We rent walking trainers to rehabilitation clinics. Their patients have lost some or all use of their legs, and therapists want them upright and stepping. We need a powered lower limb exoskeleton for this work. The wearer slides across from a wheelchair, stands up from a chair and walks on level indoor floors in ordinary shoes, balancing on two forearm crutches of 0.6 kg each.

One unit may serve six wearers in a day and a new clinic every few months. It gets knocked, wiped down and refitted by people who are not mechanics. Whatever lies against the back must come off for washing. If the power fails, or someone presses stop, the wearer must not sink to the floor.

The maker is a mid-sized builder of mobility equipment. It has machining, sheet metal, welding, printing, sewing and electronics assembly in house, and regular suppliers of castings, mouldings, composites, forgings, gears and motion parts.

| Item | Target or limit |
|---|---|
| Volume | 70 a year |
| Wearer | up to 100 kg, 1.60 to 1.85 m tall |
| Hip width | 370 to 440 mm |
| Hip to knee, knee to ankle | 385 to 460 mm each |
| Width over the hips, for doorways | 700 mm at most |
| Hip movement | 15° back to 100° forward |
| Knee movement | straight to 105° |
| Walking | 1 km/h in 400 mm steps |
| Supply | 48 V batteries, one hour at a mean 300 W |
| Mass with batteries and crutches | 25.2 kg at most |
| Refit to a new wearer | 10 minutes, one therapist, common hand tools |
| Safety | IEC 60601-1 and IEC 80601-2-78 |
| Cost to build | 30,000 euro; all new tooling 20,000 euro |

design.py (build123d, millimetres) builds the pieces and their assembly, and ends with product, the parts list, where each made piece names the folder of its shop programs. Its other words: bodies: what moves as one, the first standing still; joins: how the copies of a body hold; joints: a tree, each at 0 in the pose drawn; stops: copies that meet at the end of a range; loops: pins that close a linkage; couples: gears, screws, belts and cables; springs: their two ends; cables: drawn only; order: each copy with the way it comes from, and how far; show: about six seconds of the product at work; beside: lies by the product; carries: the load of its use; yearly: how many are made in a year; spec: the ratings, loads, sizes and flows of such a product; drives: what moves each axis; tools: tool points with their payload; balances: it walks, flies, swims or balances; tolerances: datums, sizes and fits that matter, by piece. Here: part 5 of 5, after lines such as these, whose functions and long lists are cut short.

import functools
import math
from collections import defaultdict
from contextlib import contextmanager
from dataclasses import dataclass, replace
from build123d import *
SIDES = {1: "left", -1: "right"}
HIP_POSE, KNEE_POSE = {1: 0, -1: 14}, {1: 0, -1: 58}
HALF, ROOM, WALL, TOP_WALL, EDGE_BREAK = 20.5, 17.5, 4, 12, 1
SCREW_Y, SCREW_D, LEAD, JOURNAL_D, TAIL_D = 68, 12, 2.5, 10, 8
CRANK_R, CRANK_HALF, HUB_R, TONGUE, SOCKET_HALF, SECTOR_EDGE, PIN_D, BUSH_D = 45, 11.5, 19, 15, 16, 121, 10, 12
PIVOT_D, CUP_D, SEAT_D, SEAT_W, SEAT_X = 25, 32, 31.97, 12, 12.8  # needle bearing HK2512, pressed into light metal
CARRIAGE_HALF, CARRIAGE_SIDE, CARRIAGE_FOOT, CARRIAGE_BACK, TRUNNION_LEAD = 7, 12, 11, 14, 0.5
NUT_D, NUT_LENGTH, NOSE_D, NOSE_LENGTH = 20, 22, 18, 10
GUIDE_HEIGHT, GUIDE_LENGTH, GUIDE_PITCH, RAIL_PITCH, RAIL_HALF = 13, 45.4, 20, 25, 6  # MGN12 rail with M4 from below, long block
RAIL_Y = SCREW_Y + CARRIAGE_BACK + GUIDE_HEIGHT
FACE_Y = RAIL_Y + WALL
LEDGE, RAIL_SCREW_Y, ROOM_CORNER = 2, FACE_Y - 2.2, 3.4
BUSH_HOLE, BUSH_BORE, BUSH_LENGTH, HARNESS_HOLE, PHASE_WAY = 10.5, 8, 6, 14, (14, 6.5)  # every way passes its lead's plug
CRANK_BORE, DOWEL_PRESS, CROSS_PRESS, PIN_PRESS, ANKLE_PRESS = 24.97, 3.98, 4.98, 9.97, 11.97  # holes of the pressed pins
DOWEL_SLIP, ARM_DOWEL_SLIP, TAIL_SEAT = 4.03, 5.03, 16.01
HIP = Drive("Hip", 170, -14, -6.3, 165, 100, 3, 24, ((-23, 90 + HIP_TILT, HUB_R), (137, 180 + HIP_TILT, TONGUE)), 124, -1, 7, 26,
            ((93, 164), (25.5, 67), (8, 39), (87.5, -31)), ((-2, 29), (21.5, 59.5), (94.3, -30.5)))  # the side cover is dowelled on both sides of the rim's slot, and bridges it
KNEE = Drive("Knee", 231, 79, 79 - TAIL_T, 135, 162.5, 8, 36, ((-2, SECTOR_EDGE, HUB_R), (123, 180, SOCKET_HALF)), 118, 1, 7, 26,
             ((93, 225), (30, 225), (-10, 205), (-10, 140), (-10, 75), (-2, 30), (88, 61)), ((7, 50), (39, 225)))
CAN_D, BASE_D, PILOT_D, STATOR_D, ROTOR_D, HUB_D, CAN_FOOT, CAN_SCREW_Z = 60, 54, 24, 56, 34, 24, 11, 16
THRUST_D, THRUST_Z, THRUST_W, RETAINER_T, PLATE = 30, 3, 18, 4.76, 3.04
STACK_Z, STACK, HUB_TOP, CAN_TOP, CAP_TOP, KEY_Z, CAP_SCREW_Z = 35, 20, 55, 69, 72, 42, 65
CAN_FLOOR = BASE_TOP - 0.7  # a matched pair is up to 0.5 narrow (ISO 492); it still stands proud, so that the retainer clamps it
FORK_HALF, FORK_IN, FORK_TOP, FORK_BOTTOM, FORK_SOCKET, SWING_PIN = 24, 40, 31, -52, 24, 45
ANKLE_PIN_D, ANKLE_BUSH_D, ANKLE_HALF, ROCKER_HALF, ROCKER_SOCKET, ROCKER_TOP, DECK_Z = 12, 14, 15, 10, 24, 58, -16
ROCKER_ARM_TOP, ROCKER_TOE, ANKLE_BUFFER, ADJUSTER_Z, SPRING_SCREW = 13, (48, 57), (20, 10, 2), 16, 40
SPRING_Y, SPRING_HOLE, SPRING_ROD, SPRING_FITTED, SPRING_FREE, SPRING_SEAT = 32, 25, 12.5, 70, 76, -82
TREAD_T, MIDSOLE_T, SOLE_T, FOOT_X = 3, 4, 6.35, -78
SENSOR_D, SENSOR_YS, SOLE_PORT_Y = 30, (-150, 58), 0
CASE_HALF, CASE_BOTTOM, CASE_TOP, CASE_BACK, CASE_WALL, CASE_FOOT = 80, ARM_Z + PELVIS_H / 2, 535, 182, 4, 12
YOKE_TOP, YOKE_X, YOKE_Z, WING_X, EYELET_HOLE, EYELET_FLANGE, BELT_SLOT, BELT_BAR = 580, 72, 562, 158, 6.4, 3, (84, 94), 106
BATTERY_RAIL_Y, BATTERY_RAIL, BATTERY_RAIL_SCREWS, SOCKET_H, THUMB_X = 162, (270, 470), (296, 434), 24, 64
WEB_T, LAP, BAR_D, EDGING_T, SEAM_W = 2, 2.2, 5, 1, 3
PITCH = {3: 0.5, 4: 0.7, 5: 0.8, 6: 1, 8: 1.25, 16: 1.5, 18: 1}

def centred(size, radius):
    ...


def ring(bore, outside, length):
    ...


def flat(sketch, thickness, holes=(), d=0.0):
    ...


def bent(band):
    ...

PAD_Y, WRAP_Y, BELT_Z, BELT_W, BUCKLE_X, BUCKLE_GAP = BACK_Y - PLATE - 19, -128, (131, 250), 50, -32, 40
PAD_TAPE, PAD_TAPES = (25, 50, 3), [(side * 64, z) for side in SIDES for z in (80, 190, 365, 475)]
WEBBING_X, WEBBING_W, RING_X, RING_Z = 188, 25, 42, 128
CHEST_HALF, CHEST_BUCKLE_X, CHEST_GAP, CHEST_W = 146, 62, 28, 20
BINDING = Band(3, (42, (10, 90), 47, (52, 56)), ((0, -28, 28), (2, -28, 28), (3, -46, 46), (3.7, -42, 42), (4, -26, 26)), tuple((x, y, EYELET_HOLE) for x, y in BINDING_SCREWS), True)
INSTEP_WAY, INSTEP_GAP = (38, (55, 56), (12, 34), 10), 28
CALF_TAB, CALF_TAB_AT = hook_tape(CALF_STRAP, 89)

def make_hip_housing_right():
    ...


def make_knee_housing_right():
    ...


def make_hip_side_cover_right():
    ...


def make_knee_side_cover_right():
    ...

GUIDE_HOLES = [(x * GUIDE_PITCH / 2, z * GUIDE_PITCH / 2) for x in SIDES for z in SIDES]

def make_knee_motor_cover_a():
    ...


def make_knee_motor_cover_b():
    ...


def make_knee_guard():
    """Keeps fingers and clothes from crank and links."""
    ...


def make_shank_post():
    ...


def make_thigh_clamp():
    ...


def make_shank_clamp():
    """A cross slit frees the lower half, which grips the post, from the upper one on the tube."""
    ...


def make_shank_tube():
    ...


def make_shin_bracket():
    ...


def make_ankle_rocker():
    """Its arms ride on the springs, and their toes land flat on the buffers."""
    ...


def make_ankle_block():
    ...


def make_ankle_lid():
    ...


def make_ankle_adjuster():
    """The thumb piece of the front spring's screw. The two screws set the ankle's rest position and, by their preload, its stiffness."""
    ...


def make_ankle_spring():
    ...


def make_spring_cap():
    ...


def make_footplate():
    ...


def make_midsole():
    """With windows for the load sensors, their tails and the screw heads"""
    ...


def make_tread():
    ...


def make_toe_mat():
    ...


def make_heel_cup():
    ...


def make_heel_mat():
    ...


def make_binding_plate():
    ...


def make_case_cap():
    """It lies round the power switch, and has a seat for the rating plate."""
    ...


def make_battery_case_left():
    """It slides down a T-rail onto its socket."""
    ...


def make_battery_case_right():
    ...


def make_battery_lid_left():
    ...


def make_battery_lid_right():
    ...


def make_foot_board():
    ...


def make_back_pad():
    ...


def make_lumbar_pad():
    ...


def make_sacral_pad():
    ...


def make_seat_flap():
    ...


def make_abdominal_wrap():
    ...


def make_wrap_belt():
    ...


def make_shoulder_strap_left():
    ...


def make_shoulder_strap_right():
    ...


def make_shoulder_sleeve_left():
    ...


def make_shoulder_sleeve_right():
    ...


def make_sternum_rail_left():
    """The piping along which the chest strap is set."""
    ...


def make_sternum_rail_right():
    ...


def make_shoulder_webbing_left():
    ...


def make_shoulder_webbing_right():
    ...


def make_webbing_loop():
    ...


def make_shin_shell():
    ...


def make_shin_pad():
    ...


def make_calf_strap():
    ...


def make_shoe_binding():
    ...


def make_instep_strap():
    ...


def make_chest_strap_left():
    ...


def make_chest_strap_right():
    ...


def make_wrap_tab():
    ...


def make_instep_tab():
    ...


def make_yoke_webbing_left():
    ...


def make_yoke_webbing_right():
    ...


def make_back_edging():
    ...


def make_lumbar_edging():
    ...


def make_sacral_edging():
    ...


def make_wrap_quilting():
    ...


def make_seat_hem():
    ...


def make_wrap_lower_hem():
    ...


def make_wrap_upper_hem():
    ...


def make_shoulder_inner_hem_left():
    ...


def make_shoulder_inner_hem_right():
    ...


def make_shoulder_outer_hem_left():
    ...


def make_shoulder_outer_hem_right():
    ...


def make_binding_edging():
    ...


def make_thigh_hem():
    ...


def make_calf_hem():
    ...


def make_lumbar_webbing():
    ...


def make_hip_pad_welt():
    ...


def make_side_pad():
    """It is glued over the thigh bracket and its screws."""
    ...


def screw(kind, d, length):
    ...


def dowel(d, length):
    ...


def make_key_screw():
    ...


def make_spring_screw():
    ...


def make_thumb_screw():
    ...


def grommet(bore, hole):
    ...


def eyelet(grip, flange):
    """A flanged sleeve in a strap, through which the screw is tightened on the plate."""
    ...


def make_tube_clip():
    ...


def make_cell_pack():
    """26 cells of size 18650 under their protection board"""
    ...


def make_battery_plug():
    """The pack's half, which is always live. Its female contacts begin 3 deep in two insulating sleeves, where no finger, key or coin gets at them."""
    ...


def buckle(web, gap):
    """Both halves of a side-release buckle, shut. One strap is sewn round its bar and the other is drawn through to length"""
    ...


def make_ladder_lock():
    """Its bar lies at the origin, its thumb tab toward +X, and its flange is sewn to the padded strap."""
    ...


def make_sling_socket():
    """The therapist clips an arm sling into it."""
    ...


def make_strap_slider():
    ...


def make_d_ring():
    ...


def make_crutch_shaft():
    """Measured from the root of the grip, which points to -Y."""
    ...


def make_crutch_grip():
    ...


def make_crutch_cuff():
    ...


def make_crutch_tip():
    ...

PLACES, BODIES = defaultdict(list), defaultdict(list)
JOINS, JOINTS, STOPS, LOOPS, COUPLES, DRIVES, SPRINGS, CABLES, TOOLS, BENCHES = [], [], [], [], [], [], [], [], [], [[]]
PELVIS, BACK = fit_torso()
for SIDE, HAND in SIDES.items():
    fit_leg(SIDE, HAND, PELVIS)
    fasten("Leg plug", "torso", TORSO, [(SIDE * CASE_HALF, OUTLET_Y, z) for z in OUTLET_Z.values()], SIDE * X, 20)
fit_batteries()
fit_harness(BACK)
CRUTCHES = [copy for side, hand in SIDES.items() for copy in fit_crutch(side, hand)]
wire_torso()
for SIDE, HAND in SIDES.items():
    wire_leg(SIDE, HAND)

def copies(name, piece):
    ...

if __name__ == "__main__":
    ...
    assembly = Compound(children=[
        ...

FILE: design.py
        *copies("Knee motor cover B", make_knee_motor_cover_b()),  # Knee motor cover B
        *copies("Knee motor cover A", make_knee_motor_cover_a()),  # Knee motor cover A
        *copies("Tube clip", make_tube_clip()),  # Tube clip
        *copies("Sensor grommet", grommet(5.5, BUSH_HOLE)),  # Sensor grommet
        *copies("Shank tube", make_shank_tube()),  # Shank tube
        *copies("Knee guard", make_knee_guard()),  # Knee guard
        *copies("Thigh clamp", make_thigh_clamp()),  # Thigh clamp
        *copies("Button screw M4x25", screw("Button", 4, 25)),  # Button screw M4x25
        *copies("Shin bracket", make_shin_bracket()),  # Shin bracket
        *copies("Shin shell", make_shin_shell()),  # Shin shell
        *copies("Shin pad", make_shin_pad()),  # Shin pad
        *copies("Calf strap", make_calf_strap()),  # Calf strap
        *copies("Calf hook tape", bent(CALF_TAB)),  # Calf hook tape
        *copies("Shank clamp", make_shank_clamp()),  # Shank clamp
        *copies("Key screw", make_key_screw()),  # Key screw
        *copies("Footplate", make_footplate()),  # Footplate
        *copies("Ankle block", make_ankle_block()),  # Ankle block
        *copies("Long cable bush", ring(BUSH_BORE, BUSH_HOLE - 0.1, 10)),  # Long cable bush
        *copies("Ankle buffer", flat(centred(ANKLE_BUFFER[:2], 1), ANKLE_BUFFER[2])),  # Ankle buffer
        *copies("Ankle lid", make_ankle_lid()),  # Ankle lid
        *copies("Foot board", make_foot_board()),  # Foot board
        *copies("Heel cup", make_heel_cup()),  # Heel cup
        *copies("Shoe binding", make_shoe_binding()),  # Shoe binding
        *copies("Binding spacer", ring(3.2, 6, BINDING.thick)),  # Binding spacer
        *copies("Binding plate", make_binding_plate()),  # Binding plate
        *copies("Instep strap", make_instep_strap()),  # Instep strap
        *copies("Instep buckle", buckle(WEBBING_W, INSTEP_GAP)),  # Instep buckle
        *copies("Toe mat", make_toe_mat()),  # Toe mat
        *copies("Foot load sensor", dowel(SENSOR_D, MIDSOLE_T)),  # Foot load sensor
        *copies("Midsole", make_midsole()),  # Midsole
        *copies("Tread", make_tread()),  # Tread
        *copies("Ankle spring", make_ankle_spring()),  # Ankle spring
        *copies("Ankle rocker", make_ankle_rocker()),  # Ankle rocker
        *copies("Ankle bush", ring(ANKLE_PIN_D + 0.04, ANKLE_BUSH_D, 2 * ROCKER_HALF)),  # Ankle bush
        *copies("Spring screw", make_spring_screw()),  # Spring screw
        *copies("Spring cap", make_spring_cap()),  # Spring cap
        *copies("Ankle adjuster", make_ankle_adjuster()),  # Ankle adjuster
        *copies("Ankle pin", dowel(ANKLE_PIN_D, 2 * ANKLE_HALF)),  # Ankle pin
        *copies("Shank post", make_shank_post()),  # Shank post
        *copies("Dowel 5x28", dowel(5, 28)),  # Dowel 5x28
        *copies("Hip housing right", make_hip_housing_right()),  # Hip housing right
        *copies("Hip side cover right", make_hip_side_cover_right()),  # Hip side cover right
        *copies("Knee housing right", make_knee_housing_right()),  # Knee housing right
        *copies("Knee side cover right", make_knee_side_cover_right()),  # Knee side cover right
        *copies("Battery case left", make_battery_case_left()),  # Battery case left
        *copies("Battery plug", make_battery_plug()),  # Battery plug
        *copies("Cell pack", make_cell_pack()),  # Cell pack
        *copies("Battery lid left", make_battery_lid_left()),  # Battery lid left
        *copies("Thumb screw", make_thumb_screw()),  # Thumb screw
        *copies("Battery case right", make_battery_case_right()),  # Battery case right
        *copies("Battery lid right", make_battery_lid_right()),  # Battery lid right
        *copies("Back pad", make_back_pad()),  # Back pad
        *copies("Seat flap", make_seat_flap()),  # Seat flap
        *copies("Lumbar pad", make_lumbar_pad()),  # Lumbar pad
        *copies("Sacral pad", make_sacral_pad()),  # Sacral pad
        *copies("Pad tape", flat(centred(PAD_TAPE[:2], 2), PAD_TAPE[2])),  # Pad tape
        *copies("Wrap belt", make_wrap_belt()),  # Wrap belt
        *copies("Webbing loop", make_webbing_loop()),  # Webbing loop
        *copies("Abdominal wrap", make_abdominal_wrap()),  # Abdominal wrap
        *copies("Wrap buckle", buckle(BELT_W, BUCKLE_GAP)),  # Wrap buckle
        *copies("Shoulder strap left", make_shoulder_strap_left()),  # Shoulder strap left
        *copies("Yoke eyelet", eyelet(WEB_T, EYELET_FLANGE)),  # Yoke eyelet
        *copies("Shoulder sleeve left", make_shoulder_sleeve_left()),  # Shoulder sleeve left
        *copies("Shoulder sleeve right", make_shoulder_sleeve_right()),  # Shoulder sleeve right
        *copies("Strap slider", make_strap_slider()),  # Strap slider
        *copies("Lumbar webbing", make_lumbar_webbing()),  # Lumbar webbing
        *copies("D-ring", make_d_ring()),  # D-ring
        *copies("Sternum rail left", make_sternum_rail_left()),  # Sternum rail left
        *copies("Shoulder webbing left", make_shoulder_webbing_left()),  # Shoulder webbing left
        *copies("Ladder lock", make_ladder_lock()),  # Ladder lock
        *copies("Chest strap left", make_chest_strap_left()),  # Chest strap left
        *copies("Shoulder strap right", make_shoulder_strap_right()),  # Shoulder strap right
        *copies("Sternum rail right", make_sternum_rail_right()),  # Sternum rail right
        *copies("Shoulder webbing right", make_shoulder_webbing_right()),  # Shoulder webbing right
        *copies("Chest strap right", make_chest_strap_right()),  # Chest strap right
        *copies("Chest buckle", buckle(CHEST_W, CHEST_GAP)),  # Chest buckle
        *copies("Wrap tab", make_wrap_tab()),  # Wrap tab
        *copies("Instep tab", make_instep_tab()),  # Instep tab
        *copies("Yoke webbing left", make_yoke_webbing_left()),  # Yoke webbing left
        *copies("Yoke webbing right", make_yoke_webbing_right()),  # Yoke webbing right
        *copies("Back edging", make_back_edging()),  # Back edging
        *copies("Lumbar edging", make_lumbar_edging()),  # Lumbar edging
        *copies("Sacral edging", make_sacral_edging()),  # Sacral edging
        *copies("Wrap quilting", make_wrap_quilting()),  # Wrap quilting
        *copies("Seat hem", make_seat_hem()),  # Seat hem
        *copies("Wrap lower hem", make_wrap_lower_hem()),  # Wrap lower hem
        *copies("Wrap upper hem", make_wrap_upper_hem()),  # Wrap upper hem
        *copies("Shoulder inner hem left", make_shoulder_inner_hem_left()),  # Shoulder inner hem left
        *copies("Shoulder inner hem right", make_shoulder_inner_hem_right()),  # Shoulder inner hem right
        *copies("Shoulder outer hem left", make_shoulder_outer_hem_left()),  # Shoulder outer hem left
        *copies("Shoulder outer hem right", make_shoulder_outer_hem_right()),  # Shoulder outer hem right
        *copies("Binding edging", make_binding_edging()),  # Binding edging
        *copies("Thigh hem", make_thigh_hem()),  # Thigh hem
        *copies("Calf hem", make_calf_hem()),  # Calf hem
        *copies("Hip pad welt", make_hip_pad_welt()),  # Hip pad welt
        *copies("Side pad", make_side_pad()),  # Side pad
        *copies("Heel mat", make_heel_mat()),  # Heel mat
        *copies("Case cap", make_case_cap()),  # Case cap
        *copies("Sling socket", make_sling_socket()),  # Sling socket
        *copies("Countersunk screw M3x10", screw("Countersunk", 3, 10)),  # Countersunk screw M3x10
        *copies("Crutch shaft", make_crutch_shaft()),  # Crutch shaft
        *copies("Crutch grip", make_crutch_grip()),  # Crutch grip
        *copies("Crutch cuff", make_crutch_cuff()),  # Crutch cuff
        *copies("Crutch tip", make_crutch_tip()),  # Crutch tip
    ])


def made(material, finish, *names, **words):
    return {name: {"folder": name.lower().replace(" ", "_"), "material": material, "finish": finish, **words} for name in names}


def pair(*names):
    return [f"{name} {hand}" for name in names for hand in SIDES.values()]


def bought(what, finish, material, grams, *threads):
    return {"bought": what, "finish": finish, "material": material, "grams": grams, **({"threads": list(threads)} if threads else {})}


def thread(male, d, start, end, pitch=None):
    return {"male": male, "d": d, "pitch": pitch or PITCH[d], "from": list(start), "to": list(end)}


def hardened_pin(d, length):
    return bought(f"hardened dowel pin ISO 8734 {d} x {length}", "steel", "steel", round(0.0061 * d * d * length, 1))

def drive_parts(drive):
    screw_name = f"ball screw 12 x 2.5 with machined ends and M18 x 1 nut, {drive.top - drive.tail} mm of thread"
    guide_name = f"miniature profile rail MGN12 x {drive.rail}, tapped M4 from below at 25 mm, with block MGN12H"
    return {
        f"{drive.name} ball screw": bought(screw_name, "steel", "steel", 180, thread(True, 10, (0, 0, HUB_TOP - 2), (0, 0, HUB_TOP + 7), 1)),
        f"{drive.name} ball nut": bought(screw_name, "steel", "steel", 42, thread(True, NOSE_D, (0, 0, 0), (0, 0, -NOSE_LENGTH))),
        f"{drive.name} guide rail": bought(guide_name, "steel", "steel", round(0.65 * drive.rail), *[thread(False, 4, (0, 0, z), (0, -8, z)) for z in drive.rail_holes]),
        f"{drive.name} guide block": bought(guide_name, "steel", "steel", 54, *[thread(False, 3, (x, -GUIDE_HEIGHT, z), (x, 3.5 - GUIDE_HEIGHT, z)) for x, z in GUIDE_HOLES]),
    }


def drive_tolerances(drive, side):
    """The dowels bring the bearing seats of housing and side cover into line. The motor's pilot, the rail's seat and its ledge keep screw and rail parallel."""
    out = side if drive is HIP else -side
    middle = (drive.top + drive.tail) / 2
    in_line = [{"at": [-out * PILOT_D / 2, SCREW_Y, drive.top - 2], "d": PILOT_D, "size": "H7", "position": 0.05}, {"at": [out * 10, RAIL_Y, middle], "place": 0.02}, {"at": [-out * RAIL_HALF, RAIL_Y - LEDGE / 2, middle], "place": 0.02}]

    def held(seat_x, dowel_x, dowel_d, *more):
        seat = {"at": [out * seat_x, 0, 0], "d": SEAT_D, "size": "H6", "position": 0.03}
        dowels = [{"at": [out * dowel_x, y, z], "d": dowel_d, "size": "H7", "position": 0.03} for y, z in drive.dowels]
        return {"general": "ISO 2768-mK", "datums": [[out * ROOM, FACE_Y - WALL / 2, drive.top - 20], [out * seat_x, SEAT_D / 2, 0]], "features": [seat, *dowels, *more]}

    return {f"{drive.name} housing {SIDES[side]}": held(-SEAT_X - 3, ROOM - 3, DOWEL_PRESS, *in_line), f"{drive.name} side cover {SIDES[side]}": held(SEAT_X + 3, ROOM + 1.5, DOWEL_SLIP)}


SCREW_LINE = {
    "Carriage": {"general": "ISO 2768-mK", "datums": [[0, CARRIAGE_BACK, 0]], "features": [{"at": [0, 0, 0], "d": NOSE_D, "position": 0.04}]},
    "Bearing housing": {"general": "ISO 2768-mK", "datums": [[THRUST_D / 2 - 1, 0, THRUST_Z], [THRUST_D / 2, 0, CAN_FOOT]], "features": [{"at": [20, 0, CAN_FLOOR], "place": 0.05}]},
    **{name: {"general": "ISO 2768-mK", "datums": [[4, RAIL_Y - SCREW_Y, -1], [RAIL_HALF, RAIL_Y - SCREW_Y - 2, -3]],
              "features": [{"at": [0, 0, drive.floor - drive.tail + 3], "d": TAIL_SEAT, "size": "H7", "position": 0.03}]} for name, drive in (("Hip tail block", HIP), ("Tail block", KNEE))},
}
# Post or tube is glued home in its socket first; then the cross pin's hole is drilled and reamed through both at once.
REAMED_TOGETHER = [["Swing fork", "Thigh post"], ["Knee crank", "Shank tube"], ["Ankle rocker", "Shank post"]]


def stride(left_hip, left_knee, right_hip, right_knee, seconds=0.7):
    return {"move": {"left hip": left_hip - HIP_POSE[1], "left knee": left_knee - KNEE_POSE[1], "right hip": right_hip - HIP_POSE[-1], "right knee": right_knee - KNEE_POSE[-1]}, "seconds": seconds}


ANODISED, NYLON, CLOTH = "#202124 anodised", "#2b2c30 plastic", "#1c1d20 fabric"
STANDARDS = {"Cap": "ISO4762", "Button": "ISO7380", "Countersunk": "ISO10642"}
MOTOR, CRUTCH = "frameless brushless motor 56 x 20, 48 V, 0.6 N m rated, 1.7 N m peak, 3500 rpm", "telescoping forearm crutch"
BRAKE = "spring-applied brake 2 N m, 48 V 6 W, with self-returning hand release"
STOP = "stop button: upright two-pole change-over push switch C&K PVA2 OA H5, self-returning, wired normally closed, with yellow cap"

product = {
    "name": "Ekso powered lower limb exoskeleton",
    "yearly": 70,
    "pieces": {
        **made("aluminium 7075-T6", ANODISED, *pair("Hip housing", "Knee housing", "Hip side cover", "Knee side cover"), "Hip crank", "Knee crank", "Carriage", "Swing fork", "Thigh post", "Shank post",
               "Shank tube", "Thigh clamp", "Shank clamp", "Shin bracket", "Ankle rocker", "Ankle block", "Footplate", "Pelvis block", "Hip arm", "Back plate", "Thigh bracket", "Thigh cuff", "Shin shell"),
        **made("aluminium 7075-T6", "aluminium", "Rotor hub", "Ankle adjuster"),
        **made("aluminium 6061-T6", ANODISED, "Bearing housing", "Motor can", "Motor end cap", "Electronics case", "Heat sink", "Handle frame", "Handle post", "Battery rail"),
        **made("aluminium 6061-T6", "aluminium", "Tail block", "Hip tail block", "Encoder spacer", "Magnet holder"),
        **made("aluminium 5052-H32", ANODISED, "Binding plate", "Hip guard"),
        **made("stainless spring steel 301", "black paint", "Heel cup"),
        **made("stainless steel 303", "stainless steel", "Spring cap"),
        **made("bearing steel 100Cr6", "steel", "Pivot pin"),
        **made("alloy steel 42CrMo4", "blackened steel", "Hip link", "Knee link", "Bearing retainer", "Swing latch"),
        **made("spring steel", "blackened steel", "Latch spring"),
        **made("PA12", NYLON, "Hip motor cover A", "Hip motor cover B", "Knee motor cover A", "Knee motor cover B", "Knee guard", "Pivot cap", "Ankle lid", "Electronics cover",
               "Lead guard", "Harness shroud", "Case cap", "Controller cradle", "Controller front", "Controller back"),
        **made("PA12", "#45464b plastic", *pair("Battery case", "Battery lid")),
        **made("PC V0", "black plastic", "Case liner", "Knee strip"),
        **made("FR4", "green plastic", "Servo board", "Power board", "Main board", "Key board", "Foot board", "Encoder board"),
        **made("fabric", CLOTH, *pair("Shoulder strap", "Shoulder sleeve", "Shoulder webbing", "Yoke webbing", "Chest strap"), "Abdominal wrap", "Seat flap", "Thigh strap", "Calf strap", "Shoe binding", "Instep strap",
               "Instep tab", "Wrap belt", "Wrap tab", "Webbing loop", "Lumbar webbing"),
        **made("fabric", CLOTH, *pair("Shoulder inner hem", "Shoulder outer hem"), "Seat hem", "Wrap lower hem", "Wrap upper hem", "Thigh hem", "Calf hem",
               "Back edging", "Lumbar edging", "Sacral edging", "Binding edging", "Wrap quilting", "Hip pad welt"),
        **made("fabric", "#c8202f fabric", *pair("Sternum rail")),
        **made("foam", CLOTH, "Back pad", "Lumbar pad", "Sacral pad", "Hip pad", "Side pad", "Shin pad", "Thigh pad"),
        **made("rubber", "black rubber", "Tread", "Toe mat", "Heel mat"),
        **made("foam", "#8c2a2a rubber", "Midsole"),
        **drive_parts(HIP),
        **drive_parts(KNEE),
        "Motor stator": bought(MOTOR, "copper", "steel", 230),
        "Motor rotor": bought(MOTOR, "steel", "steel", 65),
        "Brake body": bought(BRAKE, "zinc steel", "steel", 330),
        "Brake disc": bought(BRAKE, "steel", "steel", 30),
        "Brake lever": bought(BRAKE, "blackened steel", "steel", 20),
        **{f"Tail bearing {part} ring": {"bought": "BEARING 688"} for part in ("inner", "outer")},
        "Joint bearing": bought("drawn cup needle roller bearing HK2512, 25 x 32 x 12, static rating 15 kN", "steel", "steel", 21),
        "Thrust washer": bought("PTFE-faced thrust washer 25 x 38 x 1", "bronze", "bronze", 5),
        **{f"Thrust bearing {part} ring": bought("angular contact ball bearings 7200 B, matched pair, 10 x 30 x 18", "steel", "steel", grams) for part, grams in (("inner", 20), ("outer", 42))},
        "Link bush": bought("PTFE-lined bronze bush 10 x 12 x 5", "bronze", "bronze", 1.3),
        "Swing bush": bought("PTFE-lined bronze bush 10 x 12 x 30", "bronze", "bronze", 8),
        "Ankle bush": bought("PTFE-lined bronze bush 12 x 14 x 20", "bronze", "bronze", 6),
        "Extension buffer": bought("polyurethane buffer ring 15 x 22 x 4", "#d9a520 rubber", "rubber", 1),
        "Flexion buffer": bought("polyurethane buffer ring 14 x 20 x 4", "#d9a520 rubber", "rubber", 0.8),
        "Ankle spring": bought(f"die spring ISO 10243 heavy load (red), {SPRING_HOLE} x {SPRING_FREE}, free length {SPRING_FREE}, 99 N/mm, shot-peened and preset", "#b02020 paint", "spring steel", 125),
        "Ankle buffer": bought("polyurethane buffer pad 20 x 10 x 2, 95 Shore A", "#d9a520 rubber", "rubber", 0.5),
        "Rotor key": bought("parallel key DIN 6885 3 x 3 x 14", "steel", "steel", 1),
        "Shoulder screw": bought("shoulder screw 5 x 4, M4, with locking patch", "stainless steel", "stainless steel", 2.5, thread(True, 4, (0, 0, 0), (0, 0, -6))),
        "Key screw": bought("dog point set screw ISO 4028 M6 x 8 with locking patch", "blackened steel", "steel", 1.3, thread(True, 6, (0, 0, 8), (0, 0, 2))),
        "Thumb screw": bought("knurled thumb screw DIN 653 M5 x 12", "stainless steel", "stainless steel", 9, thread(True, 5, (0, 0, 0), (0, 0, -12))),
        "Cell pack": bought("lithium-ion battery pack 13S2P 48 V 5 Ah, 30 A peak, for parallel use, with protection board, charge current limit, fuse and thermistor", "#2a5db0 plastic", "lithium-ion cells", 1270),
        "Battery socket": bought("keyed blind-mate battery inlet 60 V 40 A, with shrouded pins, finger-proof", "black plastic", "PA6", 6, thread(True, 12, (0, 0, SOCKET_H / 2), (-CASE_WALL - 4, 0, SOCKET_H / 2), 0.75)),
        "Battery plug": bought("keyed blind-mate battery connector 60 V 40 A, with female contacts recessed in insulating sleeves, finger-proof", "black plastic", "PA6", 6),
        "Power switch": bought("latching push switch 12 mm, 60 V 2 A", "black plastic", "PA6", 9, thread(True, 12, (0, 0, 0), (0, 0, -22), 0.75)),
        "Panel nut": bought("panel nut M12 x 0.75", "brass", "brass", 2, thread(False, 12, (0, 0, 0), (0, 0, 3), 0.75)),
        "Display": bought("monochrome graphic LCD module 96 x 36, SPI, 3.3 V", "#b9d2ae plastic", "PC", 32),
        "Enter key": bought("tactile switch 6 x 6 with green cap", "#1fa060 plastic", "PA6", 1),
        "Arrow key": bought("tactile switch 6 x 6 with pointed grey cap", "#a8aaa5 plastic", "PA6", 1),
        "Menu key": bought("tactile switch 6 x 6 with grey cap", "#a8aaa5 plastic", "PA6", 1),
        "Step key": bought("tactile switch 6 x 6 with orange cap", "#e8a040 plastic", "PA6", 1),
        "Stop switch": bought(STOP, "black plastic", "PA6", 1.5),
        "Stop button": bought(STOP, "#f0dc20 plastic", "PA6", 0.6),
        "Foot load sensor": bought("force-sensing film with puck, 30 x 4, 3.3 V", "grey plastic", "PET", 4),
        "Thermal pad": bought("thermal pad 14 x 24 x 2, 3 W/mK", "#8fa6c4 rubber", "silicone", 1.6),
        "Braking resistor": bought("aluminium-housed wirewound resistor 12 ohm 50 W, 275 W for 4 s", "#c9a43a anodised", "aluminium", 30),
        "Thermostat": bought("bimetal thermal cut-out with mounting lug, normally closed, opens at 80 C, gold contacts", "nickel", "steel", 2),
        "Cuff spacer": bought("spacer sleeve 5.3 x 10 x 5", "aluminium", "aluminium", 0.8),
        "Guard spacer": bought("spacer sleeve 3.2 x 6 x 10", "aluminium", "aluminium", 0.5),
        "Pad tape": bought("self-adhesive hook-and-loop tape, mated pair, 25 x 50", CLOTH, "fabric", 1),
        "Thigh hook tape": bought("woven hook tape 50 x 230", CLOTH, "fabric", 4),
        "Calf hook tape": bought("woven hook tape 38 x 130", CLOTH, "fabric", 2),
        "Yoke eyelet": bought("flanged sleeve 3.2 x 6 x 2, flange 12 x 3", "blackened steel", "steel", 2.8),
        "Binding spacer": bought("spacer sleeve 3.2 x 6 x 3", "brass", "brass", 0.5),
        "Board spacer": bought("spacer sleeve 3.2 x 6 x 5", "brass", "brass", 0.8),
        "Leg socket": bought("keyed hybrid panel socket M16 x 1.5, 3 contacts of 16 A and 13 for signals", "nickel", "zinc", 18, thread(True, 16, (0, 0, 0), (0, 0, -6)), thread(True, 14, (0, 0, 4), (0, 0, 14), 1)),
        "Leg plug": bought("keyed hybrid cable plug with screw collar and cord grip, 3 contacts of 16 A and 13 for signals", "black plastic", "PA6", 16, thread(False, 14, (0, 0, 5), (0, 0, 14), 1)),
        "Motor plug": bought("keyed in-line plug and socket MR30, 3 poles, 15 A", "#e0c020 plastic", "PA6", 3),
        "Cord clamp": bought("P-clip cable clamp, 4 mm", "black plastic", "PA6", 0.4),
        "Tube clip": bought("snap-on cable clip for 25 mm tube", "black plastic", "PA6", 1),
        "Cable clip": bought("P-clip cable clamp, 10 mm", "black plastic", "PA6", 1),
        "Cable guide": bought("P-clip, 12 mm", "black plastic", "PA6", 1),
        "Strain relief": bought("two-part strain relief bushing, cord grip for 7 mm cable, 14 mm hole, 3 mm wall", "black plastic", "PA6", 1),
        "Lead sleeve": bought("insulating sleeve 5.2 x 6.4 x 45", "white plastic", "PA6", 0.5),
        "Cable bush": bought("slit cable bush 8 x 10.5 x 6", "black plastic", "PA6", 0.2),
        "Long cable bush": bought("slit cable bush 8 x 10.5 x 10", "black plastic", "PA6", 0.4),
        "Sensor grommet": bought("slit rubber grommet 5.5 x 10.5", "black rubber", "rubber", 0.5),
        "Harness grommet": bought("slit rubber grommet 10 x 14", "black rubber", "rubber", 1),
        "Coiled lead": bought("coiled cable, 6 cores, 4 mm, with moulded strain relief", "black rubber", "copper", 33),
        "Wrap buckle": bought("side-release buckle with ladder adjuster, 50 mm", "black plastic", "acetal", 22),
        "Chest buckle": bought("side-release buckle with ladder adjuster, 20 mm", "black plastic", "acetal", 7),
        "Instep buckle": bought("side-release buckle with ladder adjuster, 25 mm", "black plastic", "acetal", 8),
        "Ladder lock": bought("sew-on ladder lock, 25 mm", "black plastic", "acetal", 4),
        "Sling socket": bought("sew-on socket of a side-release buckle, 25 mm", "black plastic", "acetal", 4),
        "Strap slider": bought("sternum strap slider, 20 mm", "black plastic", "acetal", 2),
        "D-ring": bought("D-ring, 25 mm", "black plastic", "acetal", 2),
        "Crutch shaft": bought(CRUTCH, ANODISED, "aluminium", 370),
        "Crutch grip": bought(CRUTCH, "#33373a rubber", "PP", 100),
        "Crutch cuff": bought(CRUTCH, "black plastic", "PP", 70),
        "Crutch tip": bought(CRUTCH, "black rubber", "rubber", 60),
        "Encoder magnet": {"bought": "MAGNET 6x3"},  # magnetised across its diameter
        "Crank pin": bought("hardened and ground shaft 10 h6, cut to 34", "steel", "steel", 21),
        "Swing pin": hardened_pin(PIN_D, SWING_PIN),
        "Ankle pin": hardened_pin(ANKLE_PIN_D, 2 * ANKLE_HALF),
        "Spring screw": bought("set screw ISO 4026 M8 x 40 with locking patch", "blackened steel", "steel", 10, thread(True, 8, (0, 0, 0), (0, 0, -SPRING_SCREW))),
        "Tapping screw": {"bought": "TAPPING 2.9x9.5"},
        "Lock nut": {"bought": "ISO4035 M10x1"},
        "Washer M8": {"bought": "ISO7089 M8"},
        **{name: hardened_pin(*map(int, name.split()[-1].split("x"))) for name in PLACES if name.startswith("Dowel")},
        **{name: {"bought": f"{STANDARDS[name.split()[0]]} {name.split()[2]}"} for name in PLACES if name.split()[0] in STANDARDS},
    },
    "bodies": dict(BODIES),
    "joins": JOINS,
    "joints": JOINTS,
    "stops": STOPS,
    "loops": LOOPS,
    "couples": COUPLES,
    "springs": SPRINGS,
    # 1.7 N m on a lead of 2.5 mm push with 3.8 kN. The crank's lever changes with the angle: the hip peaks at 138 to 189 N m from 0 to 135 degrees
    # and at 79 when fully extended, the knee at 120 to 174 N m from 0 to 100 degrees and at 91 when fully bent. Torques are given for a lever of 40 mm
    "drives": DRIVES,
    # The leg of a wearer of 100 kg weighs 16 kg, and asks of the hip what 7 kg at the sole would
    "tools": TOOLS,
    # Rails
    #   Packs, 48 V, 5 Ah and a 20 A fuse each: battery sockets, 5 mm leads, power board.
    #   Motor rail, 48 V, 30 A peak: precharged and switched on the power board; a 4 mm lead with XT30 plugs, behind a 10 A fuse of its own, and a 2 mm lead for CAN and RUN go to each servo board.
    #   Above 57.7 V a chopper puts the braking resistor on the motor rail, by two 2 mm leads and a slow 2 A fuse. The resistor's thermostat lies in the feed of the stop relay's coil, so that the green key can't bridge it.
    #   Computer rail, 12 V, 0.5 A: converter on the power board, behind the power switch; 2.5 mm lead to the main board.
    #   3.3 V: two converters of 1 A on the main board (one for processor, relay, hand controller and feet, one for the radio), and one of 0.5 A on each servo board (encoders).
    # Loads and inputs
    #   Hip motor (5 A, 14 A peak), its brake (0.13 A) and encoders: that hip's servo board, by the 7 mm harness from the lower leg plug.
    #   Knee motor (5 A, 14 A peak), its brake (0.13 A) and encoders: that knee's servo board, by the 10 mm harness from the upper leg plug.
    #   Each encoder sends its angle with a checksum on an RS-485 pair of its own, twisted, screened and terminated.
    #   Without power the brakes hold hips and knees; the lever in each motor cover frees that joint while it is held.
    #   Toe and heel sensors: foot board, 2.5 mm lead in clips up the shank, then in the 10 mm harness to the main board.
    #   Stop button: its break contact feeds a core of the coiled lead, which holds a relay on the main board in. The relay gives RUN to the rail's switch,
    #   the gate drivers and the brakes' switches. The button, a broken lead or the watchdog drops it until the green key is pressed: hips and knees lock.
    "cables": CABLES,
    "order": BENCHES[0],
    "tolerances": SCREW_LINE | {name: held for drive in (HIP, KNEE) for side in SIDES for name, held in drive_tolerances(drive, side).items()} | {"together": REAMED_TOGETHER},
    "carries": [{"on": ["Footplate-1"], "newtons": 1000}],  # a wearer of 100 kg on the stance foot
    "balances": True,  # it walks, and its wearer keeps the balance with the crutches
    "beside": CRUTCHES,
    "show": [stride(-6, 2, 28, 30), stride(-14, 8, 20, 4), stride(14, 58, 0, 0), stride(28, 30, -6, 2), stride(20, 4, -14, 8), stride(0, 0, 70, 90, 1.4), stride(0, 0, 14, 58, 1)],
    "spec": {"grams": 25200, "volts": 48, "watts": 300, "run_hours": 1},
}
